Hand-over after the visit to the garden-chain buyer

They want a robotic lawn mower: a battery machine that cuts a family lawn by itself inside a buried signal wire, then charges at its dock. Their customers want a short lawn without mowing it. They would take 8,000 a year. It should sell for about 1,000 euros, so it must leave our factory at under 300.

What they need:
- Cut at least 220 mm wide. The owner sets the height by hand, covering at least 35 to 50 mm.
- 60 W for cutting, on a 24 V system, and 3.5 hours of mowing on a charge.
- Travel at 1 km/h or more, and climb a 25 degree slope.
- Fit their dock shelter: at most 700 mm long, 560 wide and 320 high.
- At most 18 kg, carried with one hand.

The dock and adapter already exist:
- The dock has two sprung contacts on its centreline, 125 and 162 mm above the ground, giving 29.4 V and 2 A.
- The adapter has a 5.5 x 2.5 mm plug and must charge the mower away from the dock, even when it is switched off.

Safety worries them most, because children and pets use these lawns. IEC 60335-2-107 applies. The blades must stand still within 2 seconds when someone presses stop or lifts the machine. Feet must be kept away from the blades. When it drives into a tree or a chair at full speed it must notice, turn away and take no damage. A hit on one front corner counts too.

It stays outdoors from spring to autumn, in sun, rain and wet clippings, and should go home when it rains. The owner enters a code and mowing times on the machine itself, and changes the blades with common hand tools.

How it is built, and by whom, is open.

## Design

**Loads first**

I budget 15.5 kg, or 152 N. On 25 degrees the slope pulls with 152 × sin 25 = 64 N. Grass drag of a tenth of the wheel load adds 14 N. With wheels of 116 mm radius, each of two driven wheels needs 78 × 0.116 / 2 = 4.5 N m. For cutting, 60 W at 3,200 rpm is 0.18 N m.

**Keeping the nose down and the machine upright**

Two driven wheels at the rear steer by their difference in speed, so there is no steering gear. The front rides on casters. A single caster is cheaper, but with the centre of mass an estimated 123 mm ahead of the axle and 137 high, the mower would tip sideways at about 35 degrees. Two casters, 280 apart, raise that to about 52.

Climbing unloads the nose. I check it at 30 degrees, to have some margin: 152 × (123 cos 30 − 137 sin 30) / 290 leaves 20 N on the casters. That needs the 1.7 kg battery at x 254, ahead of the cutter. With its centre 40 mm behind the axle it would leave only about 5 N, and the nose would wander.

**Wheel drives**

The cost aim decides here: brushed planetary gearmotors with plain bridges, not brushless drives with their own controllers. A 52 mm unit of 104:1 gives 6.3 N m rated and 12 peak. At 170 degrees a second the mower does 0.34 m/s, or 1.2 km/h. The price is brush wear, and no brake or encoder.

The gearbox shouldn't carry the wheel. Its 12 mm shaft runs in two 6001 bearings in a die-cast aluminium housing, bored after casting. They sit side by side, 8 mm between centres, with the tread's middle about 22 mm outboard. If the whole 152 N lands on one wheel, the outer bearing sees 152 × 30 / 8 = 570 N. On a 25 degree side slope, 64 N sideways at the ground adds at most 64 × 116 / 8 = 930 N. Together that is still within a 6001's static rating of over 2 kN. A lip seal stands outside them.

The wheel is one glass-filled nylon moulding with its lugs moulded on, which saves a tyre. Nylon would crush on the shaft's narrow flat, so a sintered stainless hub spreads the torque.

**A cutter that can stop**

Four blades sweep 245 mm, driven directly by a brushless motor. A full 245 mm steel disc, 2 mm thick, would have an inertia of 0.0056 kg m². At the motor's peak 0.4 N m it takes 0.0056 × 335 / 0.4 = 4.7 s to stop. I carry the blades on a 146 mm square plate instead. With blades and screws that is about 0.0017 kg m² and 1.4 s. A motor with a peak of 0.3 N m would need 1.9 s, which leaves almost nothing in hand. While it brakes, the driver lets 6.7 A through the windings, against 3 A rated. A stone would hit fixed blades hard, so each hangs on one shoulder screw, 75 mm from the axis, and swings back almost behind the plate's corners; a test with stones has to show that none breaks.

A polypropylene comb guard surrounds them. Its teeth end 5 mm below the blades, with gaps of 8 to 12 mm for the grass.

**Height without moving the body**

Raising the whole body on its wheels would lift 152 N, and would carry the charging pins up to 30 mm away from dock contacts that are only 37 apart. So only the cutter moves. Its motor stands in a nylon cup that slides in a fixed drum, hung on an M12 screw under a knob. The range is 30 to 60 mm. The 1.75 mm pitch locks itself but takes 17 turns from end to end, which I accept for a setting that is rarely changed. The guard travels along, so the blades are covered equally at every height.

**What a bump does**

At 0.34 m/s the mower carries 0.5 × 15.5 × 0.34² = 0.9 J. The two bumper springs hold 17 N at rest and 31 at the end of 6 mm, so they absorb only 24 N × 6 mm = 0.14 J. The rest goes into the rubber skin, or dead centre into the charging pins that stand 13 mm proud of it, and into the carrier behind, which is why the carrier has four level ribs.

One central guide would jam on a corner hit. I use two steel tubes 348 apart. If one side goes the full 6 mm alone, the bumper turns one degree, which needs 1.2 mm sideways over the 72 mm between a guide bracket's walls. The front slot is 11.2 wide for the 10 mm tube, and the rear one is open at the side. At rest each tube's rear washer holds a microswitch closed. 1.5 mm of stroke or a broken lead opens it, and the blow never lands on the switch.

The caster stems slide 20 mm in their bushes. When the nose is lifted they drop, and a reed sensor over each one sees it. For a lift at the rear there is only the wheel motors' current, which shows a lifted wheel within a second.

**Keeping water out**

One black ABS tub, 4.5 mm thick, carries everything. The white shell above it is ASA, because it stands in the sun. Between them lies a 7 mm sponge seal, sunk 2.4 mm by rim and rib, so squeezed by 34%. Four screws under the lid and two at the nose close it, and a hook on each rear skirt holds it shut at the rear. The lid isn't sealed: panel and knob below it have their own seals, and the well drains through the tub. A membrane lets the tub breathe.

**Making 8,000 a year**

That volume pays for moulds and press tools. Apart from the die-cut display pane, plastics are injection moulded, with draft and even walls. Brackets, forks, blades and the blade carrier are stamped. Charging pins and caster stems are headed, and the height screw is turned. Thread-forming screws go straight into moulded bosses. Threaded inserts appear only where machine threads carry load: bumper guides, stop button and height nut. Motors, battery, bearings, shaft seals, O-rings, switches and display are bought.

**Current and cables**

The pack is 7S4P, 24 V and 14 Ah. The peak draw is 11.1 A, behind a 20 A fuse, a 25 A switch and 2.5 mm² wire. The stop button cuts the coil of the relay that feeds all three motors, while the driver board's logic stays live to brake the cutter. The charging lead bypasses the main switch. Both supply leads run as a pair round the cutter. The motor leads hang in a loop for the 30 mm of height travel, and the shell's leads are long enough to lay it beside the tub.

**Assembly and service**

Everything builds into the tub: bushes and wheel drives, height drum from above, cup and motor from below, casters, bumper, rear panel units and handle, boards, then battery. Wheels follow. The shell arrives complete with panel, knob and skirts, and its two sleeves find towers in the tub before the knob meets its flat. Hinge, lid and blades come last. For service, one central screw releases the whole blade carrier. The blades' lock nuts then need a 7 mm spanner.

**Check against the brief**

The model below has neither a quick enough signal for a lift by the rear handle nor a switch for bumps at the rear. Both hold up its release.

- Cutting width: met, 245 mm. Height: met, 30 to 60 mm by hand.
- 24 V: met. 60 W: the motor is rated for it, but whether it can hold that in its closed cup is to be tested; if it overheats, the cup needs a way to shed the heat.
- 3.5 hours: to be tested. Cells of 2 Ah would allow 192 / 3.5 = 55 W for everything, enough only in light grass. The pack has 3.5 Ah cells, which are dearer but no larger: 24 × 14 / 3.5 = 96 W. The cutter motor takes 24 × 3 = 72 W of that at the full 60 W. Level travel needs 15 N × 0.34 m/s = 5 W at the wheels; whether it and the electronics manage on the other 24 W must be measured. At the full rated 6.1 A the pack lasts 2.3 hours. At 2 A it charges in about seven.
- Speed: met, 1.2 km/h.
- 25 degree climb: torque met, 4.5 of 6.3 N m. Grip to be tested: 78 N from wheels loaded with 110 N needs a friction coefficient of 0.7.
- Size: met, 628 x 495 x 281 mm. Mass: met, 15.5 kg, with a rear handle that leaves 51 x 114 mm for the hand.
- Dock contacts and adapter plug: met, pins at 125 and 162 mm and a 5.5 x 2.5 socket; it charges when switched off.
- Blades still in 2 s: to be tested for the stop button and a lifted nose, where braking with 0.4 N m takes 0.0017 × 335 / 0.4 = 1.4 s. Missed for a lift by the rear handle: the casters may stay down, and the wheel current shows that only within a second, which can make 1 + 1.4 = 2.4 s. The tilt sensor would have to see it within 0.6 s. How it can tell a raised tail from the brow of a slope has to be worked out and tried.
- Feet, and the rest of IEC 60335-2-107: to be tested.
- Bumps: sensed at the nose and at either front corner. Missed at the rear, when the mower backs off from a bump, with its blades turning, or down a slope: there only the wheel current shows a blocked wheel, within a second. Survival at full speed to be tested, also with a tree dead centre on the charging pins.
- Rain and sun: sealing to be tested. The ASA shell suits the sun; the polycarbonate lid, the nylon handle and wheels, the polypropylene hub caps and the ABS tub, which is bare at the rear, need UV-stabilised grades, which aren't specified yet. Two studs on the handle sense rain.
- Signal wire: two coils on the sensor board in the nose pick it up. Following it, and finding the dock, are to be tested.
- Code and times: met, eight keys and a two-line display.
- Blade change: met, screwdriver and spanner.
- Cost: not costed, so the 300 euros stay open until parts, tooling and labour are priced at 8,000 a year, before release. Brushed drives, one-piece wheels and screws straight into plastic serve it.

Weak spots: heading straight down 25 degrees, the rear wheels carry only about 49 N against a 64 N pull, so the mower would overrun or slide. A tilt sensor, an accelerometer and gyroscope chip on the main board, therefore measures the slope. Nose first at 15 degrees the wheels carry 66 N, and a friction coefficient of 0.7 holds 46 N against a pull of 39. On anything steeper the controller stops the blades and then backs the mower down, at 25 degrees with 110 N on those wheels. For that it must first turn its nose uphill, and at 25 degrees it would slide meanwhile: 0.7 × 49 = 34 N against 64. So it has to turn at the brow, and whether the sensor shows the slope early enough has to be tested. That leaves steep slopes to be cut on the way up only, and following the wire backwards has to be tested. A bump at the rear needs a switch of its own: what gives way there and works it has to be worked out. The cutter motor sits in a closed plastic cup, and its temperature must be measured.

design.py (build123d, millimetres) builds the pieces and their assembly, and ends with product, the parts list, where each made piece names the folder of its shop programs. Its other words: bodies: what moves as one, the first standing still; joins: how the copies of a body hold; joints: a tree, each at 0 in the pose drawn; holds_by: the pair that keeps a setting, or hand, or load; lifted: off the floor for this move; stops: copies that meet at the end of a range; couples: gears, screws, belts and cables; followers: pushed along until they touch; rolls: how it runs on the floor; springs: their two ends; cables: drawn only; order: each copy with the way it comes from, and how far; show: about six seconds of the product at work; along: threaded on before the wire is fixed; yearly: how many are made in a year; spec: the ratings, loads, sizes and flows of such a product; drives: what moves each axis; tools: tool points with their payload. Part 1 of 4:

FILE: design.py
import functools
import math

from build123d import *


# Axes. x runs forward from the drive axle, y to the left. Plans are left halves, as (x, y, corner radius).
AXLE_Z = 116
CUTTER_X = 110
CUT_HEIGHT, CUT_TRAVEL = 45, 15  # cuts at 30 to 60 mm
CASTER_X, CASTER_Y, CASTER_HEADING = 312, 140, -45
BUTTON_X = -61
SIDES = (1, -1)

# Shell
WALL, SHELL_T = 3, 3.5  # the smaller mouldings, and the shell
CORNER_R, ROOT_R = 1.5, 0.75  # inside corners between walls, and at the roots of ribs and bosses
SHUT_OFF = 3.5  # the lean of edges along which a mould's halves shut on each other
SKIRT_Z, SIDE_DRAFT, SHELL_EDGE_R = 110, 3, 7
SHELL_PLAN = [(-178, 70, 0), (-121, 247.5, 62), (124, 247.5, 0), (226, 238, 0), (233, 241, 0), (440, 230, 0)]
KINK_R = 10  # the plan's kinks are rounded inside
NOSE_PLAN, NOSE_DRAFT = [(-250, 262, 0), (270, 262, 0), (272, 204, 8), (375, 159, 10), (408, 0, 460)], 0.7  # the seam to the bumper, at the lip's height
# x; height of the valley; foot and crest of the shoulder as (y, z); height at the side
DECK = [(-200, 259, (150, 255), (195, 250), 238), (-140, 254, (150, 254), (197, 254), 243), (-75, 252, (152, 251), (203, 255), 244),
        (0, 243, (162, 243), (217, 250), 241), (70, 238, (178, 236), (228, 244), 237), (135, 234, (187, 231), (218, 238), 228),
        (200, 230, (190, 226), (205, 233), 218), (270, 224, (180, 221), (202, 229), 214), (340, 217, (150, 214), (177, 222), 203), (420, 207, (105, 205), (135, 210), 186)]
# x; half width and height of the hood's flat top
HOOD = [(-100, 86, 265), (-15, 83, 265), (65, 79, 262), (145, 76, 256), (224, 73, 248), (290, 68, 240), (350, 63, 230), (420, 58, 213)]
HOOD_FLANK, HOOD_REAR_X, HOOD_REAR_SLOPE = 30, -19, 17
LIP_Z = 215  # the level lip in front of the two hollows
SCOOP = [(118, 126, 144, 187), (180, 111, 127, 185), (215, 95, 108, 183), (262, 62, 80, 181)]  # z; outer and inner x of the rear wall; y of the inner wall
SCOOP_FRONT_X, SCOOP_FRONT_ANGLE, SCOOP_FLOOR_Z, SCOOP_FLOOR_SLOPE = 176, 42, 136, 11
SCOOP_STEP_X, SCOOP_STEP_Y = 164, 194  # the inner wall steps out before it meets the front one
FENDER_Z = 221
ARCH = [(-220, 60, 0), (-220, FENDER_Z, 0), (-70, FENDER_Z, 300), (66, 207, 34), (82, 150, 0), (87, SKIRT_Z, 16), (130, SKIRT_Z, 0), (130, 60, 0)]  # (x, z, radius)
NOTCH_Y, NOTCH_X, NOTCH_SEAM_X, NOTCH_FLOOR_Z = 80, -74, -120, 203
HUMP_R, HUMP_Z, BOSS_R, BOSS_Z, EAR_Y, EAR_W = 57, 250, 38, 275, 70, 15
NOSE_EDGE_Y, NOSE_EDGE_Z = 213, 198  # the shell's lower edge behind the bumper
REAR_SKIRT_PLAN = [(110, 79.5, 0), (110, 183.5, 0), (-129, 183.5, 44), (-168, 79.5, 6)]
REAR_SKIRT_Z, REAR_SKIRT_T, REAR_SKIRT_END_X = 131, 2.5, 95
SKIRT_SCREWS = [(-138, 108), (-85, 171), (60, 171)]
HOOK_X, HOOK_Y, HOOK_Z, HOOK_W, HOOK_T = -66, 166.5, 172, 18, 3  # each skirt hooks under a lug of the tub and holds the seal shut at the rear
HOOK_BARB, HOOK_TAB = 1.8, 22  # the tab under the barb is pulled outward to let go

# Lid, and what lies in the well under it
LID_REAR_X, LID_FRONT_X, LID_REAR_Y, LID_FRONT_Y, LID_T = -14, 224, 79, 68, 2.5
LID_PANEL, LID_PANEL_RISE = [(14, 43, 4), (203, 36, 4)], 6
GRIP, GRIP_Z = [(-11, 31, 9), (30, 29, 9)], 281
HINGE_X, HINGE_Z, HINGE_Y, HINGE_R, HINGE_W, HINGE_PIN, LID_ANGLE = 208, 239.5, 64.3, 3.5, 4, 3, 100
HINGE_PIN_L, SNAP_THROAT, SNAP_MOUTH, SNAP_SLIT, SNAP_ARM = 136, 2.3, 4.2, 1.6, 7  # the lid's knuckles clip over the pin
BRACKET_X, BRACKET_Y, BRACKET_Z, BRACKET_T, BRACKET_EYE = HINGE_X - 11, HINGE_Y - 0.3, 224, 1.5, 3.5
KNUCKLE_Y = BRACKET_Y - BRACKET_T - 0.3 - HINGE_W
BRACKET_SCREWS = [(HINGE_X - 5.5, 53 * s) for s in SIDES]
WELL_Z, WELL_PLAN = 221, [(-6, 70, 4), (184, 61.5, 12), (194, 68.8, 2), (226.5, 68.6, 3)]
MAGNETS, MAGNET, MAGNET_Z, MAGNET_GAP, MAGNET_POST_D = [(6, 60 * s) for s in SIDES], (6, 3), 256, 1.5, 12.5  # two pairs hold the lid shut with about 6 N
PANEL_X, PANEL_Y, PANEL_Z, PANEL_R, PANEL_T = (-2, 85), 49, 247, 5, 2.5
PANEL_SCREWS = [(x, 57 * s) for x in (22, 76) for s in SIDES]
PANEL_GASKET, PANEL_FOOT_Z = (5, 2), WELL_Z + 1.4  # width and thickness; self-adhesive, and the feet let the screws squeeze it by 30%
PANE, PANE_SUNK = (33, 80, 1), 0.3  # glued over the display
KEYPAD_SQUEEZE = 0.3  # the key board presses the keypad's rim against the panel, round all the keys
DISPLAY_X, DISPLAY_Z, DISPLAY_HOLES = 62, 239, (31, 75)  # 1602 module
KEY_X, KEY_PITCH, KEY_D, KEY_TOP = 21, (18, 16), 9, 249
KEYS = [(KEY_X + i * KEY_PITCH[0] / 2, j * KEY_PITCH[1] / 2) for i in (-1, 1) for j in (-3, -1, 1, 3)]
KEY_GROMMET, KEY_GROMMET_D = (KEY_X, -35), 16  # the key cable's plug goes through its hole
DRAIN_X, DRAIN_D, DRAIN_BORE, DRAIN_Z = 186, 12, 8, WELL_Z - SHELL_T - 1.6  # the well drains through a tower of the tub; an O-ring 12 x 2 seals the two
BUTTON_D, BUTTON_Z, BUTTON_FLOOR_Z, BUTTON_TRAVEL = 54, 278, 257, 3
BUTTON_PLAY = 0.8  # a side, so that the gate's mark on its rim clears the boss
CROWN_Z, BUTTON_DRAIN_Z, BUTTON_DRAIN_D = 274, 258.7, 3  # the button's underside, and the drain at the back of its boss
STOP_SWITCH_D, PLUNGER_D, PLUNGER_Z, PLUNGER_STUD = 16, 10, 265, 7

# Bumper
BUMPER_TRAVEL, BUMPER_GAP = 6, 8  # the gap lets one corner go through the whole stroke alone
BUMPER_PLAN = [(200, 246, 0), (300, 235, 90), (400, 187, 9), (486, 0, 410)]
BUMPER_Z, BUMPER_DRAFT, BUMPER_TOP_Z, BUMPER_TOP_TILT, BUMPER_TOP_SLOPE, NOSE_X = 107, 1, 200, 7, 16.5, 444
SKIN_T, CARRIER_T, BUMPER_EDGE_R = 5, 3.5, 10
PAD_VIEW, PAD_Y, PAD_RISE = [(341, 120, 3), (470, 122, 0), (470, 143, 0), (400, 151, 0), (371, 156, 3), (359, 196, 3), (330, 197, 3), (333, 160, 0)], 29, 4
PIN_Z, PIN_D, PIN_SEAT_X, PIN_TIP_X, PIN_NUT_X, PIN_STUD = (125, 162), 8, 438, 457, 432, 14
EYE_Z, EYE_Y, EYE_D, EYE_RECESS_D, EYE_SEAT_X, EYE_SCREW_Y = 180, 8, 6, 10, 428, 19
# A level rib over and under each pin keeps the carrier's arch from spreading, and takes a blow on the nose to the guides
CARRIER_RIBS_Z, CARRIER_RIB_Y = [z + 9 * s for z in PIN_Z for s in SIDES], 195
CARRIER_RIB_T = (1.6, 2.4)  # in the middle and at the ends, abreast of the guides' seats; the draft makes it 2.7 at the wall
NOSE_LEADS_X = 408  # the bumper's leads run level so far, to the ribs' edge
# A tube behind each corner slides in two walls of a bracket on the tub's side
GUIDE_Y, GUIDE_Z, GUIDE_D, GUIDE_BORE, GUIDE_L, GUIDE_SEAT_X, GUIDE_WASHER = 174, 153, 10, 7, 115, 378, (6.6, 22, 2)  # washers ISO 7094
GUIDE_FRONT_X = GUIDE_SEAT_X - GUIDE_WASHER[2]
GUIDE_END_X, SPRING_L = GUIDE_FRONT_X - GUIDE_L, 20
GUIDE_WALLS_X, GUIDE_WALL_T, GUIDE_BOX, SHELF_T, SPRING_CUP = (284, GUIDE_FRONT_X - SPRING_L), 4, 21, 3.5, (15, 20.4)
GUIDE_SLOT = (11.2, 10.3)  # wider than high, so that a blow on a corner swings the bumper and doesn't jam it
# At rest each tube's rear washer holds a 20 x 10 microswitch closed; 1.5 mm of stroke, or a broken lead, opens it
SWITCH_Z, SWITCH_T, SWITCH_HOLES, LEVER_HINGE, LEVER_L, LEVER_T = GUIDE_Z + 16, 6.4, 9.5, (-8.6, 7.6), 16, 0.3
LEVER_PRESSED, LEVER_FREE = 2.5, 12.5  # degrees
SWITCH_X = GUIDE_END_X + LEVER_HINGE[1] + LEVER_L * math.sin(math.radians(LEVER_PRESSED)) + LEVER_T / 2

# Tub
TUB_WALL, TUB_DRAFT, RIM_Z, FLOOR_Z, SUMP_Z, SUMP_X = 4.5, 1, 190, 104, 84, 42
TUB_REAR_X, TUB_FRONT_X, TUB_Y = -117.5, 378, 160
RECESS_X, RECESS_Y = -87, 57  # room for a hand in front of the handle, 51 x 114
TUB_PLAN = [(RECESS_X, RECESS_Y - 1, 6), (TUB_REAR_X, RECESS_Y, 9), (TUB_REAR_X, TUB_Y, 42), (345, TUB_Y, 20), (TUB_FRONT_X, 105, 30)]
FLOOR_RIBS_X, FLOOR_RIBS_Y = (186, 212, 246, 280), [(34, 185, 316), (72, 185, 316), (98, 50, 304), (126, 50, 296)]  # across, at x; along, as (y, from, to)
FLOOR_RIB_H, TUB_EDGE_R = 7.5, (4, 2)  # the floor's edge, outside and inside
SEAL_T, SEAL_LIP, RIM_DENT, RIB_DENT = 7, 3.5, 1.6, 0.8  # the tub's rim and the shell's rib sink in so far: 34% together
SHELL_SCREWS = [(x, y * s) for x, y in ((58, 57), (186, 45)) for s in SIDES]
LOCATORS, LOCATOR_Z = SHELL_SCREWS[::3], 172  # sleeves of the shell find two towers before the knob, the scale and the drain meet their mates
NOSE_SCREWS, NOSE_SCREW_Z = [(320, 100 * s) for s in SIDES], 196
INSERT_L, BUTTON_INSERT_L = 12, 8
PILOT = {4.8: 4.2, 4.2: 3.35, 2.9: 2.3, 2.2: 1.75}  # holes for thread-forming screws
BOSS_D = {4.8: 9.6, 4.2: 8.4, 2.9: 6.4, 2.2: 4.6}
# The pack lies ahead of the cutter, where its weight keeps the nose down on a 30 degree slope. It has 4 x 7 cells 18650 in holders, 19.5 apart.
BATTERY_X, BATTERY, BATTERY_BED, STRAP_Y, STRAP_W, STRAP_T = 254, (80, 140, 72), (84, 144, 20), 82, 28, 2.5  # the bed to the middles of its walls
BATTERY_Z = FLOOR_Z + TUB_WALL + FLOOR_RIB_H
BATTERY_PAD, STRAP_Z = (25, 130, 5), BATTERY_Z + BATTERY[2] + 3.5  # the pad is squeezed by 30%
PORT_Z, FUSE_Y, SOCKET_Y, FUSE_D, MAIN_SWITCH_D, SOCKET_D = 108, -34, 34, 14, 20, 12
HEAD_D = {FUSE_D: 18, MAIN_SWITCH_D: 23, SOCKET_D: 16, STOP_SWITCH_D: 19}  # of the panel units, by their threads
GASKET_T, GASKET_SQUEEZED = 1, 0.8  # under each of these heads
GROMMET_D, GROMMET_WALL, FRONT_GROMMETS, GROMMET_Z, SIDE_GROMMET, REAR_GROMMET = 12, 1.5, (-15, 15), 143, (324, 175), (71, 140)
VENT, VENT_D = (-74, 166), 10  # lets the beeper be heard and the tub breathe
CLIPS, CLIP_REACH = [(268, -108), (256, -132), (160, 62), (115, 62)], 11

# Handle, in the plane of the tub's rear wall
HANDLE_Y, HANDLE_X, HANDLE_Z, HANDLE_R, LEG_Y, LEG_Z = 77, (-47, -27), (131, 179), 5, RECESS_Y, (90, 152)
HANDLE_SCREWS, HANDLE_BOSS_L, HANDLE_WEB = [(67 * s, z) for s in SIDES for z in (100, 122)], 14, 3.5  # driven from behind, into bosses of the tub
COVER_H, COVER_T, COVER_SCREWS, COVER_SEAT = 6, 2.5, [(42 * s, sum(HANDLE_Z) / 2) for s in SIDES], 3  # the rounded cover that the fingers bear on
STUD_X, STUD_Y, STUD_D, STUD_L, STUD_WALL = -34, 6, 3, 10, 4  # M3

# Wheel drives
WHEEL_Y, WHEEL_W, WHEEL_R, WHEEL_T, WHEEL_PARTING = 186, 43, 109, 4, 20
WINDOW_Z, POCKET_Z = 8, 16  # the wide windows go through, the narrow ones end on a floor
LUGS, LUG_W, LUG_L = 15, 6, 17
WIDE_WINDOW = [(49.5, 0, 34), (43, 17, 3), (75, 23, 30), (96, 14, 12)]
NARROW_WINDOW = [(31, 5.5, 3), (62, 9, 60), (96, 18, 4)]
WINDOW_EDGE_R = 1.8
CAP_D, CAP_RISE, RECESS_R, CATCH_R, CATCH_T, BARB = 53, 4.5, 23.2, 22.2, 7.5, 0.55
FINGER_W, FINGER_T, PRY_NOTCH = 8, 1.2, (29, 7, 1.5)  # the cap's fingers; reach, width and depth of the notch under its rim
HUB_AF, HUB_Z, HUB_L, HUB_CORNER_R = 22, 13, 18, 1.5
MOUNT_Y, FLANGE, FLANGE_HOLES = 170, (78, 58, 5), (64, 44)
GEARBOX_D, GEARBOX_L, CAN_L, GEARBOX_PCD, GEARBOX_BOSS = 52, 52, 78, 44, 3
AXLE_GROOVE = (55.2, 2.6)  # for an O-ring 52 x 2 round the gearbox, squeezed by 20%
SHAFT_D, SHAFT_FLAT = 12, 11
SHAFT_L = WHEEL_Y + HUB_Z + HUB_L - MOUNT_Y
BEARING_D, BEARING_W, SEAL_D, SEAL_W, SNOUT_D, SNOUT_L = 28, 8, 22, 7, 35, 28  # bearings 6001, lip seal 12 x 22 x 7

# Casters
CASTER_R, CASTER_W, TRAIL, CASTER_DROP = 37.5, 30, 22, 20
FORK_Z, FORK_W, FORK_T, FORK_BEND, FORK_TOP, FORK_EYE = 89, 44, 3, 3, (-22, 16), 10
STEM_D, STEM_TAIL, COLLAR_D, COLLAR_T, RIVET_D, RIVET_T = 9.95, 8, 16, 3, 11, 2
TOWER_Z, BUSH_D, BUSH_L = (FORK_Z + COLLAR_T + 1, 140), 12, 10
STEM_CLIP_Z = TOWER_Z[1] + 3 + CASTER_DROP
STEM_TOP_Z = STEM_CLIP_Z + 4
SLEEVE_D, SLEEVE_BORE = 10, 7
LIFT_X, LIFT_Z = CASTER_X - 27, STEM_TOP_Z + 6  # the reed's end lies 3 mm over the stem's magnet

# Cutter and height unit
BLADE, BLADE_BEVEL = (60, 122, 22, 1), 20  # inner and outer radius, width, thickness; the corners sweep 245
BLADE_PIVOT, BLADE_THREAD_L = (75, 6, 1.2), 8  # its distance from the axis, and its shoulder's diameter and length; each blade can swing right round
CARRIER_SIDE, DISC_T, SPINDLE_D, SPINDLE_FLAT = 146, 2, 8, 7  # light enough to be braked within 2 s
BLADE_HUB_Z, BLADE_HUB_L, BLADE_HUB_D, SET_SCREW_Z = CUT_HEIGHT + BLADE[3] + DISC_T, 14, (40, 20), 9
MOTOR_Z, MOTOR_D, MOTOR_L, MOTOR_PCD, MOTOR_BOSS = 69, 57, 66, 38, 25
BASE_T, CUP_FLANGE_R, CUP_SCREW_R, CUP_R, CUP_Z, CUP_DRAFT, LEAD_SLOT = 3, 52, 45, 38, 186, 0.5, 13
BASE_GASKET_T, BASE_GASKET_SQUEEZED = 0.5, 0.4  # it seals the base to the cup and to the motor's face
BASE_Z = MOTOR_Z - BASE_GASKET_SQUEEZED - BASE_T
BASE_SCREWS_AT, GUARD_SCREWS_AT = 45, 0  # degrees, four each
GUARD_R, GUARD_T, GUARD_TEETH, GUARD_EDGE_Z, GUARD_TOOTH_Z = 134, 3.5, 36, 52, 40
GUARD_RIBS, GUARD_RIB_T, GUARD_RIB_Z, GUARD_COLLAR_R, GUARD_COLLAR_H = 16, 3, 59, 55, 18  # ribs under and on it keep a root or kerb from bending it into the blades
NUT_Z, NUT_AF, NUT_H, NUT_LIP, LEAD_D, LEAD_PITCH = 172, 18, 10.8, (16, 2.5), 12, 1.75  # M12; bore and height of the lip under it
DRUM_Z, DRUM_SCREW_R, DRUM_BOSS_Z, WIPER_T, WIPER_D = 118, 52, 211, 2, (74.4, 90)
SHIM_T, WAVE_H = 0.5, 0.9  # the wave washer stands 1.9 high when free
LEAD_END_Z, LEAD_CLIP_Z, LEAD_COLLAR_Z = NUT_Z - CUT_TRAVEL, CUP_Z + CUT_TRAVEL, DRUM_BOSS_Z + SHIM_T + WAVE_H
LEAD_TOP_Z, LEAD_FLAT_Z, LEAD_FLAT = 243, 229, 6
KNOB_D, KNOB_Z, KNOB_FLUTES, KNOB_HUB_D, KNOB_NECK_D, KNOB_BORE = 39, (226, 247), 12, 16, 12, 12.7
KNOB_SEAT_D, KNOB_SEAT_Z, KNOB_SEAL_T = 33, 225, 2  # an O-ring 12 x 2.5 lies on the seat, squeezed by 20%
SLIDER_X, SLIDER_D, SLIDER_L, SLIDER_TIP_Z, SCALE_D = CUTTER_X + 26.5, 6, 70, 241, 12

# Boards: centre, size, screws; and connectors as (reference, family, ways, x, y)
BOARD_Z, BOARD_T, KEY_BOARD_Z = 120, 1.6, 236.5
BOARDS = {"main": ((137, -112), (206, 76), [(x, y) for x in (55, 145, 235) for y in (-79, -145)]),
          "driver": ((120, 112), (90, 60), [(x, y) for x in (80, 160) for y in (87, 137)]),
          "sensor": ((352, 0), (28, 222), [(352, y) for y in (-106, -29, 29, 106)]),
          "key": ((KEY_X, 0), (38, 88), [(x, y) for x in (6, 36) for y in (-39.5, 39.5)])}
# No two sockets of the main board are alike.
PLUGS = {"main": [("J1", "XT", 2, 111, -140), ("J2", "VH", 3, 88, -143), ("J3", "XH", 3, 43, -144), ("J4", "VH", 4, 70, -82), ("J5", "VH", 2, 122, -82),
                  ("J6", "XH", 4, 186, -82), ("J7", "XH", 9, 210, -82), ("J8", "XH", 7, 165, -82), ("J9", "XH", 2, 184, -143), ("J10", "XH", 6, 70, -144)],
         "driver": [("J1", "VH", 2, 155, 99), ("J2", "XH", 4, 155, 124), ("J3", "VH", 3, 103, 134), ("J4", "XH", 5, 121, 134)],
         "sensor": [("J1", "XH", 9, 352, -62), ("J2", "XH", 2, 350, 80), ("J3", "XH", 2, 350, -80), ("J4", "XH", 3, 352, 45), ("J5", "XH", 3, 352, -45), ("J6", "XH", 4, 350, 15)],
         "key": [("J1", "XH", 4, KEY_X, -39), ("J2", "XH", 4, KEY_X, 39)]}
FAMILIES = {"XT": (7.2, 8.4, 8.2, 23.5), "VH": (3.96, 3.9, 8.5, 16.5), "XH": (2.5, 4.9, 5.8, 9.8)}  # XT60 and JST: pitch, length past the end pins, depth, height with the plug in
PIN_HOLES = {"XT": 4.5, "VH": 1.7}

UNDER, AHEAD, ASTERN, ABEAM = Rot(180, 0, 0), Rot(0, 90, 0), Rot(0, -90, 0), Rot(-90, 0, 0)
REAR_WALL = Pos(TUB_REAR_X, 0, RIM_Z) * Rot(0, -TUB_DRAFT, 0) * Pos(0, 0, -RIM_Z)
FRONT_WALL = Pos(TUB_FRONT_X, 0, RIM_Z) * Rot(0, TUB_DRAFT, 0) * Pos(0, 0, -RIM_Z)
SIDE_WALLS = [Pos(0, TUB_Y * s, RIM_Z) * Rot(-TUB_DRAFT * s, 0, 0) * Pos(0, 0, -RIM_Z) for s in SIDES]
RECESS_WALL = Pos(RECESS_X - TUB_REAR_X) * REAR_WALL
GROMMETS = [*(FRONT_WALL * Pos(GROMMET_WALL - TUB_WALL, y, GROMMET_Z) * AHEAD for y in FRONT_GROMMETS),
            *(wall * Pos(SIDE_GROMMET[0], (GROMMET_WALL - TUB_WALL) * s, SIDE_GROMMET[1]) * Rot(-90 * s, 0, 0) for wall, s in zip(SIDE_WALLS, SIDES)),
            REAR_WALL * Pos(TUB_WALL - GROMMET_WALL, *REAR_GROMMET) * ASTERN]
AXLES = [Rot(0, 0, turn) * Pos(0, MOUNT_Y, AXLE_Z) * ABEAM for turn in (0, 180)]
CASTERS = [Pos(CASTER_X, CASTER_Y * s) * Rot(0, 0, CASTER_HEADING) for s in SIDES]
CUT = Mode.SUBTRACT
ON_BASE = (Align.CENTER, Align.CENTER, Align.MIN)


# Shapes that the pieces are built from

def tan(degrees):
    return math.tan(math.radians(degrees))


def ring(r, count, start=45, x=0):
    return [(x + r * math.cos(a), r * math.sin(a)) for a in (math.radians(start + 360 * k / count) for k in range(count))]


def grid(dx, dy, x=0):
    return [(x + i * dx / 2, j * dy / 2) for i in SIDES for j in SIDES]


def both(half):
    return [*half, *((x, -y, r) for x, y, r in reversed(half) if y)]


def box_plan(x0, x1, y0, y1, r=0):
    return [(x0, y0, r), (x1, y0, r), (x1, y1, r), (x0, y1, r)]


def hexagon(flats):
    return [(x, y, 0) for x, y in ring(flats / math.sqrt(3), 6, 0)]


def outline(plan, z=0, inset=0):
    """The closed wire of a plan, at height z, moved inward by inset."""
    if sum(a[0] * b[1] - a[1] * b[0] for a, b in zip(plan, plan[1:] + plan[:1])) < 0:
        plan = plan[::-1]
    spots, corners, edges = [Vector(x, y, z) for x, y, _ in plan], [], []
    for k, spot in enumerate(spots):
        come, go = (spot - spots[k - 1]).normalized(), (spots[(k + 1) % len(spots)] - spot).normalized()
        turn = math.atan2(come.cross(go).Z, come.dot(go))
        inward = Vector(0, 0, 1).cross(come + go).normalized()
        spot = spot + inward * inset / math.cos(turn / 2)
        r = max(plan[k][2] - math.copysign(1, turn) * inset, 0.6) if plan[k][2] else 0
        reach = r * math.tan(abs(turn) / 2)
        corners.append((spot - come * reach, spot + inward * math.copysign(r / math.cos(turn / 2) - r, turn), spot + go * reach, r))
    for (start, middle, end, r), following in zip(corners, corners[1:] + corners[:1]):
        edges += [*([Edge.make_three_point_arc(start, middle, end)] if r else []), Edge.make_line(end, following[0])]
    return Wire(edges)


def prism(plan, z0, z1, draft=0, inset=0):
    """A plan at z0 carried to z1; a positive draft narrows it on the way."""
    if not draft:
        return Solid.extrude(Face(outline(plan, z0, inset)), (0, 0, z1 - z0))
    return Solid.make_loft([outline(plan, z0, inset), outline(plan, z1, inset + abs(z1 - z0) * tan(draft))], ruled=True)


def cone(x, y, z0, z1, d, draft=0):
    """A round of diameter d at z0 carried to z1; a positive draft narrows it on the way."""
    place = Plane((x, y, z0), x_dir=(1, 0, 0), z_dir=(0, 0, z1 - z0))
    if not draft:
        return Solid.make_cylinder(d / 2, abs(z1 - z0), place)
    return Solid.make_cone(d / 2, d / 2 - abs(z1 - z0) * tan(draft), abs(z1 - z0), place)


def spur(y, z, x0, x1, d, draft=0):
    """The same, lying along x."""
    return Plane.YZ * cone(y, z, x0, x1, d, draft)


def block(x0, x1, y0, y1, z0, z1):
    return Solid.make_box(abs(x1 - x0), abs(y1 - y0), abs(z1 - z0), Plane((min(x0, x1), min(y0, y1), min(z0, z1))))


def rib(a, b, z0, z1, t=2.4):
    """A drafted rib from plan point a to b, t thick at its root z0."""
    length, angle = math.dist(a, b), math.degrees(math.atan2(b[1] - a[1], b[0] - a[0]))
    return Pos(*a) * Rot(0, 0, angle) * prism(box_plan(0, length, -t / 2, t / 2), z0, z1, 0.6)


def turned(profile, x=0, y=0):
    """A profile of (radius, z) or (radius, z, corner radius) revolved about an upright axis."""
    return Pos(x, y) * Solid.revolve(Plane.XZ * Face(outline([(*p, 0)[:3] for p in profile])), 360, Axis.Z)


def across(view, y0, y1, draft=0):
    """A side view of (x, z, corner radius) carried from y0 to y1; a positive draft narrows it on the way."""
    return Plane.XZ * prism(view, -y0, -y1, draft)


def flatted(d, flat, z0, z1, x=0):
    """A shaft with one flat, on its +x side."""
    return cone(x, 0, z0, z1, d) - block(x + flat - d / 2, x + d, -d, d, z0 - 1, z1 + 1)


def pair(shape):
    return [shape, shape.mirror(Plane.XZ)]


def around(shape, count, start=0):
    return [Rot(0, 0, start + 360 * k / count) * shape for k in range(count)]


def boss(x, y, top, foot, screw):
    return cone(x, y, top, foot, BOSS_D[screw], -0.6)


def pilot(x, y, top, bottom, screw):
    return cone(x, y, top, bottom, PILOT[screw], 0.55)


def insert_room(x, y, mouth, floor, thread, length):
    """The room of a knurled brass insert, and the hole behind it that its pin leaves."""
    end = mouth + math.copysign(length, floor - mouth)
    return cone(x, y, mouth, end, thread + 1) + cone(x, y, end, floor, 0.8 * thread, 0.55)


def hex_seat(floor, mouth, flats, land):
    """A moulded press seat: a straight land at its floor, and a drafted lead up to its mouth."""
    end = floor + math.copysign(land, mouth - floor)
    plan = [(x, y, HUB_CORNER_R) for x, y, _ in hexagon(flats)]
    return prism(plan, floor, end) + prism(plan, end, mouth, -0.7)


def ridge(rows, floor=40):
    """A smooth solid along x through rows of (x, [(y, z, corner radius), ...]), each the left half of a roof line."""
    return Solid.make_loft([Plane.YZ * outline([(line[-1][0], floor, 0), *line[::-1], *((-y, z, r) for y, z, r in line), (-line[-1][0], floor, 0)], x) for x, line in rows])


def creases(shape, hollow=True, keep=lambda spot: True):
    """The sharp inside edges of a shape, or its sharp outside ones, that keep picks by their middles."""
    met, found = {}, []
    for face in shape.faces():
        for edge in (edge for edge in face.edges() if edge.length > 0.01):
            spot = edge.position_at(0.5)
            normal = face.normal_at(spot)
            other = met.setdefault(edge, normal)
            if other.dot(normal) < 0.8 and (other.cross(normal).dot(edge.tangent_at(0.5)) > 0) == hollow and keep(spot):
                found.append(edge)
    return found


def eased(shape, r, keep=lambda spot: True):
    """A solid with its outside edges rounded. As a cutter it leaves round inside corners."""
    return shape.solid().fillet(r, creases(shape, False, keep))


def edge_blend(body, keep, r, stations):
    """A cutter that rounds the edge between a body's upright sides and its top, along the stretch that keep picks by its points."""
    sides = [face for face in body.faces() if 0 < face.normal_at().Z < 0.1]
    tops = [face for face in body.faces() if face.normal_at().Z > 0.8]
    shared = [(edge, side, top) for side in sides for top in tops for edge in side.edges() if edge in top.edges() and keep(edge.center())]
    path, sections = Wire([edge for edge, _, _ in shared]), []
    for k in range(stations):
        spot = path.position_at(k / (stations - 1))
        _, side, top = min(shared, key=lambda row: row[0].distance_to(spot))
        out, up = side.normal_at(spot), top.normal_at(spot)
        centre, arc = spot - (out + up) * r / (1 + out.dot(up)), r * 1.03
        start, end = centre + out * arc, centre + up * arc
        rim = Wire.make_polygon([end, end + up * 3, spot + (out + up) * 3, start + out * 3, start], close=False)
        sections.append(Wire([Edge.make_three_point_arc(start, centre + (out + up).normalized() * arc, end), *rim.edges()]))
    return Solid.make_loft(sections)


# Shell, skirts and lid

@functools.cache
def hood(sink):
    narrow = sink * tan(HOOD_FLANK / 2)
    return ridge([(x, [(y - narrow, z - sink, 10), (y + 110 - narrow, z - sink - 110 * tan(HOOD_FLANK), 0)]) for x, y, z in HOOD], 45)


def scoop(grow):
    sections = []
    for z, outer_x, inner_x, inner_y in SCOOP:
        front = SCOOP_FRONT_X + grow * tan(SCOOP_FRONT_ANGLE / 2) + (z - SCOOP_FLOOR_Z) * tan(0.5)
        rear = [(inner_x - grow * 1.05, inner_y - grow), (outer_x - grow * 1.2 - (inner_x - outer_x) / 4, 262)]
        sections.append(Wire.make_polygon([(x, y, z) for x, y in [*rear, (front + (262 - inner_y + grow) / tan(SCOOP_FRONT_ANGLE), 262), (front, inner_y - grow)]]))
    floor = Pos(0, SHELL_PLAN[2][1], SCOOP_FLOOR_Z - grow) * Rot(-SCOOP_FLOOR_SLOPE, 0, 0) * block(0, 400, -100, 100, -100, 0)
    hollow = (Solid.make_loft(sections) - floor).solid()
    step = prism(box_plan(SCOOP_STEP_X, 230, 170, SCOOP_STEP_Y, 6 + grow), SCOOP[0][0], 270, 1.5, grow)
    return hollow.fillet(4 + grow, [edge for edge in hollow.edges() if edge.center().Y < 255 and edge.center().Z < 255]) - step


def shell_sides(inset, kink_r=0):
    return prism(both([(x, y, r or kink_r) for x, y, r in SHELL_PLAN]), 70, 300, SIDE_DRAFT, inset - (SKIRT_Z - 70) * tan(SIDE_DRAFT))


def nose(inset):
    return prism(both(NOSE_PLAN), 65, 305, NOSE_DRAFT, inset - (LIP_Z - 65) * tan(NOSE_DRAFT))


def lid_plan(grow=0):
    return both([(LID_REAR_X, LID_REAR_Y, 3), (LID_FRONT_X + 1.5 * grow, LID_FRONT_Y + grow, 3)])


def deck(inset):
    return ridge([(x, [(110, valley - inset, 0), (foot[0], foot[1] - inset, 0), (crest[0], crest[1] - inset, 20), (260, side - inset, 0)]) for x, valley, foot, crest, side in DECK])


def fender_blend(inset):
    """The left one, from the notch at the rear round to the scoop."""
    return edge_blend(deck(inset) & shell_sides(inset), lambda spot: spot.Y > SHELL_PLAN[0][1] and spot.X < SHELL_PLAN[2][0], SHELL_EDGE_R - inset, 40)


def hull(inset, kink_r=0):
    """Deck, hood and lip within the sides, less the scoops and the notch."""
    rear_slope = Pos(HOOD_REAR_X, 0, HOOD[1][2] - inset * 1.05) * Rot(0, -HOOD_REAR_SLOPE, 0) * block(-200, 100, -250, 250, 0, 100)
    lip = prism(both([(310, 185, 0), (430, 130, 0)]), 50, LIP_Z - inset)
    body = (deck(inset) + (hood(inset) - rear_slope) + lip) & (shell_sides(inset, kink_r) & nose(inset))
    body -= pair(scoop(inset))
    return body - prism(box_plan(-260, NOTCH_X + inset, -NOTCH_Y - inset, NOTCH_Y + inset, 4 + inset), NOTCH_FLOOR_Z - inset, 300, -1)


def inner_hull():
    """Its corners are rounded by half the wall."""
    def rim(spot):
        notch = spot.X < 0 and abs(spot.Y - NOTCH_Y) < 10 and spot.Z > NOTCH_FLOOR_Z
        scoop_and_cheek = spot.X > SCOOP[-1][1] and spot.Y > TUB_Y and spot.Z > SKIRT_Z
        brow = spot.X > TUB_FRONT_X and spot.Z > LIP_Z
        return notch or scoop_and_cheek or brow

    half = eased(hull(SHELL_T, KINK_R) & block(-300, 500, 0, 300, 0, 400), SHELL_T / 2, rim) - fender_blend(SHELL_T)
    return half + half.mirror(Plane.XZ)


def well(inset):
    """The well and the lid's rebate. Under the shell the rebate's ledge runs all round, and blends into the well's wall."""
    pit = eased(prism(both(WELL_PLAN), WELL_Z - inset, 285, -2, -inset), CORNER_R + inset, lambda spot: spot.Z < WELL_Z + 1)
    hollow = (pit + (prism(lid_plan(inset), 235, 290, -1.5, -inset - 0.2) - hood(LID_T + 0.1 + inset))).solid()
    return hollow.fillet(SHELL_T / 2, creases(hollow)) if inset == SHELL_T else hollow


@functools.cache
def shell_body(inset):
    """The shell's outside as one solid, or what lies inset within it. It runs on below the skirt's edge."""
    body = inner_hull() if inset == SHELL_T else hull(inset)
    hump = turned([(0, 150), (HUMP_R + 2 - inset, 150), (HUMP_R - 3 - inset, HUMP_Z - inset, 15 - inset), (BOSS_R + 1 - inset, HUMP_Z - inset), (BOSS_R - inset, BOSS_Z - inset, 4.2 - inset), (0, BOSS_Z - inset)], BUTTON_X)
    ears = prism(box_plan(BUTTON_X - EAR_W / 2 + 3, BUTTON_X + EAR_W / 2 + 3, -EAR_Y, EAR_Y, 7), 290, 225, -3, inset + 1)
    ears &= Plane.YZ * prism([(y, z, 0) for z, y, _ in both([(200, 90, 0), (BOSS_Z - 14 - inset, 90, 0), (BOSS_Z - 2.5 - inset, 30, 0)])], -100, 0)
    body += [hump, ears]
    body -= eased(cone(BUTTON_X, 0, BUTTON_FLOOR_Z - inset, 290, BUTTON_D + 2 * (BUTTON_PLAY + inset), -1), BUTTON_PLAY + inset, lambda spot: spot.Z < BUTTON_FLOOR_Z + 1)
    body -= well(inset)
    body += cone(CUTTER_X, 0, WELL_Z - inset - 1, KNOB_SEAT_Z - inset, KNOB_SEAT_D - 2 * inset, 2)
    body += [cone(x, y, MAGNET_Z - 1.7 * inset, WELL_Z - inset - 1, MAGNET_POST_D - 2 * inset, -1) for x, y in MAGNETS]
    return body


def hinge_lug(y, root_z):
    """A rounded lug about the lid's axis that starts at y and stands on root_z."""
    way = math.copysign(1, HINGE_Z - root_z)
    tip, spread = HINGE_Z + way * HINGE_R, abs(HINGE_Z - root_z) * tan(1)
    view = [(HINGE_X - HINGE_R - spread, root_z, 0), (HINGE_X + HINGE_R + spread, root_z, 0), (HINGE_X + HINGE_R, tip, HINGE_R - 0.1), (HINGE_X - HINGE_R, tip, HINGE_R - 0.1)]
    return across(view, y - 1, y + HINGE_W + 1) & prism(box_plan(HINGE_X - 9, HINGE_X + 9, y, y + HINGE_W), tip + way, root_z - way, -0.6, 0.2)


def hinge_hole(d, y0, y1):
    return Plane.XZ * cone(HINGE_X, HINGE_Z, -y0, -y1, d)


def hinge_clip(y0, y1):
    """The pin's seat, with a flared throat under it and a slit above it that lets both arms spring."""
    half = [(-HINGE_R - 0.5, SNAP_MOUTH / 2, 0), (-1.6, SNAP_THROAT / 2, 0), (0, SNAP_THROAT / 2, 0), (0, SNAP_SLIT / 2, 0), (SNAP_ARM, SNAP_SLIT / 2 - 0.1, 0.6)]
    return across([(HINGE_X + dx, HINGE_Z + dz, r) for dz, dx, r in both(half)], y0, y1) + hinge_hole(HINGE_PIN, y0, y1)


def button_drain():
    return spur(0, BUTTON_DRAIN_Z, BUTTON_X - BOSS_R - 3, BUTTON_X - BUTTON_D / 2 + 2, BUTTON_DRAIN_D)


def magnet_seat(x, y, mouth, way):
    return cone(x, y, mouth + way * MAGNET[1], mouth - way, MAGNET[0] + 0.1, -0.6)


def locator(x, y):
    """A sleeve with a flared mouth that follows a tower's draft, 0.2 off it."""
    top, low = WELL_Z - SHELL_T, LOCATOR_Z
    bore_top, bore_low = (9.2 + (top - 15 - z) * tan(1.5) for z in (top, low + 4))
    return turned([(bore_top, top + 1), (bore_low, low + 4), (bore_low + 1.2, low), (bore_low + 2, low), (bore_low + 2.5, top + 1)], x, y)


def wheel_arches():
    return pair(across(ARCH, NOTCH_Y + 12, 270))


def shell_windows():
    """Where the shell is open under the notch and behind the bumper."""
    return [prism(box_plan(-250, NOTCH_SEAM_X, -100, 100), FENDER_Z, 45, -SHUT_OFF), prism(box_plan(255, 450, -NOSE_EDGE_Y, NOSE_EDGE_Y), NOSE_EDGE_Z, 45, -SHUT_OFF)]


def make_shell():
    seal_z, under = RIM_Z + SEAL_T - RIM_DENT - RIB_DENT, WELL_Z - SHELL_T
    seal_rib = prism(both(TUB_PLAN), seal_z, 280, -0.5, TUB_WALL / 2 - 0.8) - prism(both(TUB_PLAN), seal_z - 1, 281, 0.5, TUB_WALL / 2 + 0.8)
    posts = [*((x, y, NOSE_SCREW_Z, 213) for x, y in NOSE_SCREWS), *((x, y * s, FENDER_Z, top) for (x, y), top in zip(SKIRT_SCREWS, (249, 246, 233)) for s in SIDES)]
    with BuildPart() as room:
        add(shell_body(SHELL_T))
        add(wheel_arches() + shell_windows())
        add(seal_rib, mode=CUT)
        add([boss(x, y, z, 270, 4.2) for x, y, z, _ in posts], mode=CUT)
        add([boss(x, y, WELL_Z - 13, WELL_Z, 2.9) for x, y in PANEL_SCREWS + BRACKET_SCREWS], mode=CUT)
        add([locator(x, y) for x, y in LOCATORS], mode=CUT)
        add(cone(DRAIN_X, 0, under + 1, under - 7, DRAIN_D, 0.6), mode=CUT)
        add(rib((BUTTON_X - BOSS_R, 0), (BUTTON_X - BUTTON_D / 2, 0), BOSS_Z, BUTTON_FLOOR_Z - 3, 6.5), mode=CUT)  # carries the button's drain
        add(cone(*KEY_GROMMET, under - 1, WELL_Z - GROMMET_WALL, KEY_GROMMET_D + 5, 2))
    with BuildPart() as shell:
        add(shell_body(0))
        add(pair(fender_blend(0)), mode=CUT)
        add(room.part, mode=CUT)
        add(block(-250, 500, -280, 280, 40, SKIRT_Z), mode=CUT)
        add([pilot(x, y, z, top, 4.2) for x, y, z, top in posts], mode=CUT)
        # The hinge bracket stands on two feet, so that water runs under it to the drain.
        add([boss(x, y, BRACKET_Z, WELL_Z - 1, 2.9) + rib((BRACKET_X + 0.5, y), (HINGE_X + 2.5, y), WELL_Z - 1, BRACKET_Z) for x, y in BRACKET_SCREWS])
        add([pilot(x, y, BRACKET_Z + 1, WELL_Z - 11, 2.9) for x, y in BRACKET_SCREWS] + [pilot(x, y, WELL_Z + 1, WELL_Z - 11, 2.9) for x, y in PANEL_SCREWS], mode=CUT)
        add([magnet_seat(x, y, MAGNET_Z, -1) for x, y in MAGNETS], mode=CUT)
        holes = [*((x, y, 4.6) for x, y in SHELL_SCREWS), (SLIDER_X, 0, SCALE_D + 0.2), (*KEY_GROMMET, KEY_GROMMET_D)]
        add([cone(x, y, WELL_Z - 5, WELL_Z + 2, d) for x, y, d in holes], mode=CUT)
        add([cone(CUTTER_X, 0, under, KNOB_SEAT_Z + 1, KNOB_BORE), cone(DRAIN_X, 0, WELL_Z + 1, under - 8, DRAIN_BORE, -0.55)], mode=CUT)
        add([cone(BUTTON_X, 0, BUTTON_FLOOR_Z - 5, BUTTON_FLOOR_Z + 2, STOP_SWITCH_D + 0.2), button_drain()], mode=CUT)
    return shell.part


def skirt_body(inset, z0=REAR_SKIRT_Z):
    return prism(REAR_SKIRT_PLAN, z0, FENDER_Z - inset, 1, inset - (REAR_SKIRT_Z - z0) * tan(1))


def hook_strip(section):
    """A section of (y, z) across the hook's width, which grows toward its root."""
    view = [(HOOK_X + s * (HOOK_W / 2 + (z - HOOK_Z) * tan(SHUT_OFF)), z, 0) for s, z in ((-1, REAR_SKIRT_Z), (1, REAR_SKIRT_Z), (1, FENDER_Z + 5), (-1, FENDER_Z + 5))]
    return Plane.YZ * prism([(*spot, 0) for spot in section], HOOK_X - HOOK_W, HOOK_X + HOOK_W) & across(view, TUB_Y - 10, 180)


def skirt_hook():
    """An arm from the left skirt's flange, with a barb and a tab."""
    top, low, y, tip = FENDER_Z - 1, HOOK_Z - HOOK_TAB, HOOK_Y, HOOK_Y - HOOK_BARB
    return hook_strip([(y, top), (y, HOOK_Z), (tip, HOOK_Z), (tip + 0.05, HOOK_Z - 1.5), (y + 0.2, HOOK_Z - 7), (y + 0.4, low), (y + HOOK_T - 0.4, low), (y + HOOK_T + 0.7, top)])


def hook_window():
    """The gap in the flange over the barb."""
    top = FENDER_Z + 2
    return hook_strip([(TUB_Y, HOOK_Z), (HOOK_Y, HOOK_Z), (HOOK_Y + (top - HOOK_Z) * tan(0.6), top), (TUB_Y - (top - HOOK_Z) * tan(SHUT_OFF), top)])


def skirt_openings():
    """Room for the tub, the left skirt's front end, and room for the axle housing."""
    return [*(prism(plan, FENDER_Z + 1, REAR_SKIRT_Z - 1, -SHUT_OFF) for plan in (box_plan(NOTCH_SEAM_X - 0.3, 200, 0, TUB_Y + 3, 8), box_plan(REAR_SKIRT_END_X, 200, 100, 250))),
            across([(-46, 120, 0), (46, 120, 0), (43, 153, 10), (-43, 153, 10)], TUB_Y, 250)]


def make_left_skirt():
    with BuildPart() as skirt:
        add(skirt_body(0))
        add(eased(skirt_body(REAR_SKIRT_T, REAR_SKIRT_Z - 5), REAR_SKIRT_T / 2, lambda spot: spot.Z > REAR_SKIRT_Z), mode=CUT)
        add(skirt_openings(), mode=CUT)
        add(skirt_hook())
        add(hook_window(), mode=CUT)
        with Locations(*((x, y, FENDER_Z) for x, y in SKIRT_SCREWS)):
            Hole(2.3, REAR_SKIRT_T + 1)
    return skirt.part


def make_right_skirt():
    with BuildPart() as skirt:
        add(make_left_skirt())
        mirror(about=Plane.XZ, mode=Mode.REPLACE)
    return skirt.part


def make_hinge_pin():
    """The well's side walls keep it in the bracket."""
    with BuildPart() as pin:
        Cylinder(HINGE_PIN / 2, HINGE_PIN_L)
    return pin.part


def lid_body(inset):
    """The grip's root is rounded by half the wall."""
    grip = prism(both(GRIP), GRIP_Z - inset, 255, -12, inset * 0.8 + 3.5)
    grip = grip.fillet(4 - inset, grip.edges().group_by(Axis.Z)[-1])
    plain, raised = (body.fillet(LID_T / 2 + inset, creases(body)) for body in ((hood(inset - rise) + grip).solid() for rise in (0, LID_PANEL_RISE)))
    return plain + (raised & prism(both(LID_PANEL), 240, 278, 14, inset))


def make_lid():
    """Two knuckles straddle each ear of the bracket. Pushed when open, the lid bears on the bracket's front edge and on the well's rim, not on its knuckles."""
    with BuildPart() as lid:
        add(lid_body(0) & prism(lid_plan(), 230, 290))
        add(lid_body(LID_T), mode=CUT)
        add([lug for y in (KNUCKLE_Y, HINGE_Y) for lug in pair(hinge_lug(y, HINGE_Z + 9.5))])
        add(pair(hinge_clip(KNUCKLE_Y - 1, HINGE_Y + HINGE_W + 1)), mode=CUT)
        add([cone(x, y, MAGNET_Z + MAGNET_GAP, HOOD[1][2] - LID_T, MAGNET[0] + 3.4, -1) for x, y in MAGNETS])
        add([magnet_seat(x, y, MAGNET_Z + MAGNET_GAP, 1) for x, y in MAGNETS], mode=CUT)
    return lid.part


def make_hinge_bracket():
    """Its ears carry the lid's pin, and its front edge stops the open lid across its whole width."""
    rear, front, top, bend_top = BRACKET_X, HINGE_X + BRACKET_EYE, HINGE_Z + BRACKET_EYE, BRACKET_Z + 2 * BRACKET_T
    with BuildPart() as bracket:
        for t, mode in ((0, Mode.ADD), (BRACKET_T, CUT)):
            section = [(t - BRACKET_Y, BRACKET_Z + t, 2 * BRACKET_T - t), (BRACKET_Y - t, BRACKET_Z + t, 2 * BRACKET_T - t), (BRACKET_Y - t, bend_top + 1, 0), (t - BRACKET_Y, bend_top + 1, 0)]
            add(Plane.YZ * prism(section, rear, front), mode=mode)
        add(pair(across([(rear, bend_top, 0), (front, bend_top, 0), (front, top, HINGE_R), (rear, top, HINGE_R)], BRACKET_Y - BRACKET_T, BRACKET_Y)))
        add([hinge_hole(HINGE_PIN + 0.25, -HINGE_Y, HINGE_Y), *(cone(x, y, BRACKET_Z, bend_top, 3.2) for x, y in BRACKET_SCREWS)], mode=CUT)
    return bracket.part


def panel_plan():
    return box_plan(*PANEL_X, -PANEL_Y, PANEL_Y, PANEL_R)


def panel_body(inset):
    return prism(panel_plan(), PANEL_FOOT_Z - inset, PANEL_Z - inset, 1, inset)


def make_control_panel():
    under, key_top = PANEL_Z - PANEL_T, KEY_BOARD_Z + BOARD_T
    with BuildPart() as panel:
        add(panel_body(0))
        fillet(panel.edges().group_by(Axis.Z)[-1], 2)
        add([prism(box_plan(x - 6, x + 6, *sorted((y * 0.7, y * 1.1)), 4), PANEL_FOOT_Z, PANEL_FOOT_Z + PANEL_T) for x, y in PANEL_SCREWS])
        add([cone(x, y, WELL_Z, PANEL_FOOT_Z, BOSS_D[2.9]) for x, y in PANEL_SCREWS])
        add(panel_body(PANEL_T), mode=CUT)
        fillet(creases(panel.part, keep=lambda spot: spot.Z > PANEL_FOOT_Z + PANEL_T - 0.1), PANEL_T / 2)
        add([boss(x, y, DISPLAY_Z, under + 1, 2.2) for x, y in grid(*DISPLAY_HOLES, DISPLAY_X)])
        add([cone(x, y, key_top, under + 1, 5.8, -0.6) for x, y in BOARDS["key"][2]])
        add([pilot(x, y, DISPLAY_Z, under + 0.7, 2.2) for x, y in grid(*DISPLAY_HOLES, DISPLAY_X)], mode=CUT)
        add([pilot(x, y, key_top, under + 0.7, 2.9) for x, y in BOARDS["key"][2]], mode=CUT)
        with BuildSketch(Plane.XY.offset(PANEL_Z)):
            with Locations((DISPLAY_X, 0)):
                Rectangle(24.9, 71.9)
            with Locations(*KEYS):
                Circle(KEY_D / 2 + 0.3)
        extrude(amount=-PANEL_T, mode=CUT)
        with BuildSketch(Plane.XY.offset(PANEL_Z)):
            with Locations((DISPLAY_X, 0)):
                RectangleRounded(PANE[0] + 0.4, PANE[1] + 0.4, 2)
        extrude(amount=-PANE_SUNK, mode=CUT)
        add([cone(x, y, WELL_Z, PANEL_FOOT_Z + PANEL_T, 3.2, -0.6) for x, y in PANEL_SCREWS], mode=CUT)
    return panel.part


def make_panel_gasket():
    wide, t = PANEL_GASKET
    with BuildPart() as gasket:
        add(prism(panel_plan(), 0, t, 0, (PANEL_T - wide) / 2))
        add(prism(panel_plan(), 0, t, 0, (PANEL_T + wide) / 2), mode=CUT)
    return gasket.part


def make_display_pane():
    with BuildPart() as pane:
        with BuildSketch():
            RectangleRounded(*PANE[:2], 2)
        extrude(amount=PANE[2])
    return pane.part


def make_keypad():
    foot, top = KEY_BOARD_Z + BOARD_T - KEYPAD_SQUEEZE, PANEL_Z - PANEL_T
    plan = box_plan(KEY_X - 17, KEY_X + 17, -33, 33, 3)
    with BuildPart() as keypad:
        add(prism(plan, foot, top, 2))
        add(prism(plan, foot, top - 1, 2, 1.2), mode=CUT)
        add([turned([(0, top - 1), (KEY_D / 2, top - 1), (KEY_D / 2 - 0.2, KEY_TOP, 1), (0, KEY_TOP)], x, y) for x, y in KEYS])
    return keypad.part


def make_stop_button():
    r, foot = BUTTON_D / 2, BUTTON_FLOOR_Z + BUTTON_TRAVEL
    with BuildPart() as button:
        add(turned([(r - 2, foot), (r, foot), (r - 0.3, BUTTON_Z, 1.5), (r - 4, BUTTON_Z), (r - 5, BUTTON_Z - 0.7), (0, BUTTON_Z - 0.7), (0, CROWN_Z), (r - 2.4, CROWN_Z)]))
        add(cone(0, 0, PLUNGER_Z, CROWN_Z, PLUNGER_D + 4, -1))
        fillet(creases(button.part, keep=lambda spot: spot.Z < CROWN_Z + 1), CORNER_R)
        add(insert_room(0, 0, PLUNGER_Z, CROWN_Z, 6, BUTTON_INSERT_L), mode=CUT)
    return button.part


# Bumper

def bumper_sides(inset):
    return prism(both(BUMPER_PLAN), 80, 260, BUMPER_DRAFT, inset - (BUMPER_Z - 80) * tan(BUMPER_DRAFT))

@functools.cache
def bumper_body(inset):
    """Upright sides, a rounded edge that falls toward the nose, and a top that rises inward from it."""
    plan, fall = both(BUMPER_PLAN), tan(BUMPER_TOP_TILT)
    sloping = Matrix([[1, 0, 0, 0], [0, 1, 0, 0], [-fall, 0, 1, BUMPER_TOP_Z + NOSE_X * fall], [0, 0, 0, 1]])
    turn = 90 - BUMPER_TOP_SLOPE - BUMPER_DRAFT
    # The edge's section, as (inward, up) from the plan and from the slope.
    normals = [Vector(-1, 0).rotate(Axis.Z, -BUMPER_DRAFT - turn * k / 4) for k in range(5)]
    centre = Vector((BUMPER_TOP_Z - BUMPER_Z) * tan(BUMPER_DRAFT), 0) - normals[2] * BUMPER_EDGE_R / math.cos(math.radians(turn / 2))
    arc = [centre + normal * (BUMPER_EDGE_R - inset) for normal in normals]
    *edge, top = (outline(plan, spot.Y, spot.X).transform_geometry(sloping) for spot in [*arc, arc[-1] + Vector(1, tan(BUMPER_TOP_SLOPE)) * 36])
    bottom = outline(plan, 80, inset - (BUMPER_Z - 80) * tan(BUMPER_DRAFT))
    bands = [Shell.make_loft([bottom, edge[0]], ruled=True), Shell.make_loft(edge), Shell.make_loft([edge[-1], top], ruled=True)]
    return Solid(Shell([Face(bottom), *(face for band in bands for face in band.faces()), Face(top)]))


def bumper_trim():
    """What the shell and the ground leave free behind and under the bumper."""
    return [Pos(BUMPER_GAP) * nose(-0.2), across([(160, 50, 0), (480, 50, 0), (480, BUMPER_Z - 0.6, 0), (160, BUMPER_Z + 5, 0)], -290, 290)]


def eye_recesses():
    front = NOSE_X - 2
    return [Pos(front, EYE_Y * s, EYE_Z) * AHEAD * turned([(0, -12), (EYE_D / 2 + 0.2, -12), (EYE_D / 2 + 0.2, -3), (EYE_RECESS_D / 2, -1.5), (EYE_RECESS_D / 2 + 0.5, 5), (0, 5)]) for s in SIDES]


def make_bumper_skin():
    with BuildPart() as skin:
        add(bumper_body(0))
        add([bumper_sides(-PAD_RISE) & side for side in pair(across(PAD_VIEW, PAD_Y, 260))])
        add(bumper_body(SKIN_T), mode=CUT)
        for cutter in bumper_trim():
            add(cutter, mode=CUT)
        add([spur(0, z, 430, 460, PIN_D + 0.1) for z in PIN_Z], mode=CUT)
        add(eye_recesses(), mode=CUT)
    return skin.part


def carrier_rib(z):
    middle, end = CARRIER_RIB_T
    half = [(-middle / 2, 0, 0), (-end / 2, CARRIER_RIB_Y, 0), (end / 2, CARRIER_RIB_Y, 0), (middle / 2, 0, 0)]
    return Plane.YZ * prism([(y, z + dz, r) for dz, y, r in both(half)], GUIDE_SEAT_X + 1, NOSE_X, -0.55)


def make_bumper_carrier():
    seat_x = GUIDE_SEAT_X
    gusset = across([(seat_x + 1, GUIDE_Z - 7, 0), (seat_x + 1, GUIDE_Z + 7, 0), (seat_x + 22, GUIDE_Z + 42, 0), (seat_x + 22, GUIDE_Z - 42, 0)], TUB_Y, 190)
    gusset &= Plane.YZ * prism(box_plan(GUIDE_Y - 1.2, GUIDE_Y + 1.2, 100, 210), seat_x, seat_x + 23, -0.6)
    with BuildPart() as room:
        add(bumper_body(SKIN_T + CARRIER_T))
        add([carrier_rib(z) for z in CARRIER_RIBS_Z], mode=CUT)
        fillet(creases(room.part, False, lambda spot: BUMPER_Z < spot.Z < EYE_Z and spot.X > seat_x + 2), ROOT_R)
        add([spur(GUIDE_Y * s, GUIDE_Z, seat_x, 450, 13, -0.6) for s in SIDES], mode=CUT)
        add([spur(0, z, PIN_NUT_X, 450, 11, -1) for z in PIN_Z], mode=CUT)
        add([Plane.YZ * boss(EYE_SCREW_Y * s, EYE_Z, EYE_SEAT_X, 450, 2.9) for s in SIDES], mode=CUT)
        add(pair(gusset), mode=CUT)
    with BuildPart() as carrier:
        add(bumper_body(SKIN_T + 0.05))
        add(room.part, mode=CUT)
        for cutter in bumper_trim():
            add(cutter, mode=CUT)
        add([Plane.YZ * insert_room(GUIDE_Y * s, GUIDE_Z, seat_x, seat_x + 18, 6, INSERT_L) for s in SIDES], mode=CUT)
        add([spur(0, z, 420, 450, 5.3) + spur(0, z, PIN_SEAT_X, 450, PIN_D + 0.4) for z in PIN_Z], mode=CUT)
        add([spur(EYE_Y * s, EYE_Z, 420, 450, EYE_D + 0.4) for s in SIDES], mode=CUT)
        add([spur(EYE_SCREW_Y * s, EYE_Z, EYE_SEAT_X, EYE_SEAT_X + 7.8, PILOT[2.9]) for s in SIDES], mode=CUT)
    return carrier.part


def make_guide_tube():
    return tube(GUIDE_BORE, GUIDE_D, GUIDE_L)


def make_charging_pin():
    length = PIN_TIP_X - PIN_SEAT_X
    with BuildPart() as pin:
        add(turned([(0, -PIN_STUD), (2.1, -PIN_STUD), (2.5, 0.6 - PIN_STUD), (2.5, 0), (PIN_D / 2, 0), (PIN_D / 2, length, 3), (0, length)]))
    return pin.part


# Tub

def tub_body(inset):
    with BuildPart() as body:
        add(prism(both(TUB_PLAN), RIM_Z + inset, SUMP_Z + inset, TUB_DRAFT, inset - inset * tan(TUB_DRAFT)))
        add(across([(SUMP_X - 3 - inset, 70, 0), (SUMP_X - inset, FLOOR_Z + inset, 2 + inset), (420, FLOOR_Z + inset, 0), (420, 70, 0)], -200, 200), mode=CUT)
    return body.part


def towers():
    """Hollow towers that carry a screw boss: x, y, foot, top and screw."""
    return [*((x, y, FLOOR_Z, WELL_Z - SHELL_T, 4.2) for x, y in SHELL_SCREWS), *((BATTERY_X, STRAP_Y * s, FLOOR_Z, STRAP_Z, 4.2) for s in SIDES),
            *((LIFT_X, CASTER_Y * s, FLOOR_Z, LIFT_Z, 2.9) for s in SIDES)]


def axle_mount():
    """The ring and four bosses that carry an axle housing, and their holes."""
    depth = MOUNT_Y - TUB_Y + TUB_WALL
    solid = [cone(0, 0, 0, -depth, GEARBOX_D + 8.5, -1), *(boss(x, y, 0, -depth, 4.2) for x, y in grid(*FLANGE_HOLES))]
    bore = cone(0, 0, -depth - 4, 1, GEARBOX_D + 0.3, -0.6) + cone(0, 0, -AXLE_GROOVE[1], 1, AXLE_GROOVE[0], -0.6)
    return solid, [bore, *(pilot(x, y, 0, -13, 4.2) for x, y in grid(*FLANGE_HOLES))]


def grommet_seat():
    """A grommet's hole, and the recess that thins the wall to its groove."""
    return cone(0, 0, -GROMMET_WALL - 1, 1, GROMMET_D) + cone(0, 0, 0, TUB_WALL, GROMMET_D + 5, -3)


def handle_bosses():
    """The bosses on the rear wall that carry the handle, and their blind holes."""
    places = [REAR_WALL * Pos(0, y, z) * ASTERN for y, z in HANDLE_SCREWS]
    return ([place * cone(0, 0, HANDLE_BOSS_L, -2.5, BOSS_D[4.8], -0.6 - TUB_DRAFT) for place in places],
            [place * cone(0, 0, HANDLE_BOSS_L, 0, PILOT[4.8], 0.6 + TUB_DRAFT) for place in places])


def rear_holes():
    ports = [(RECESS_WALL, FUSE_Y, PORT_Z, FUSE_D + 0.3), (RECESS_WALL, 0, PORT_Z, MAIN_SWITCH_D + 0.3), (RECESS_WALL, SOCKET_Y, PORT_Z, SOCKET_D + 0.3), (REAR_WALL, *VENT, VENT_D)]
    spots = [((wall * Pos(TUB_WALL / 2, y, z)).position, d) for wall, y, z, d in ports]
    return [*(spur(p.Y, p.Z, p.X + 3, p.X - 4, d - 0.02, -0.6) for p, d in spots), GROMMETS[4] * grommet_seat()]
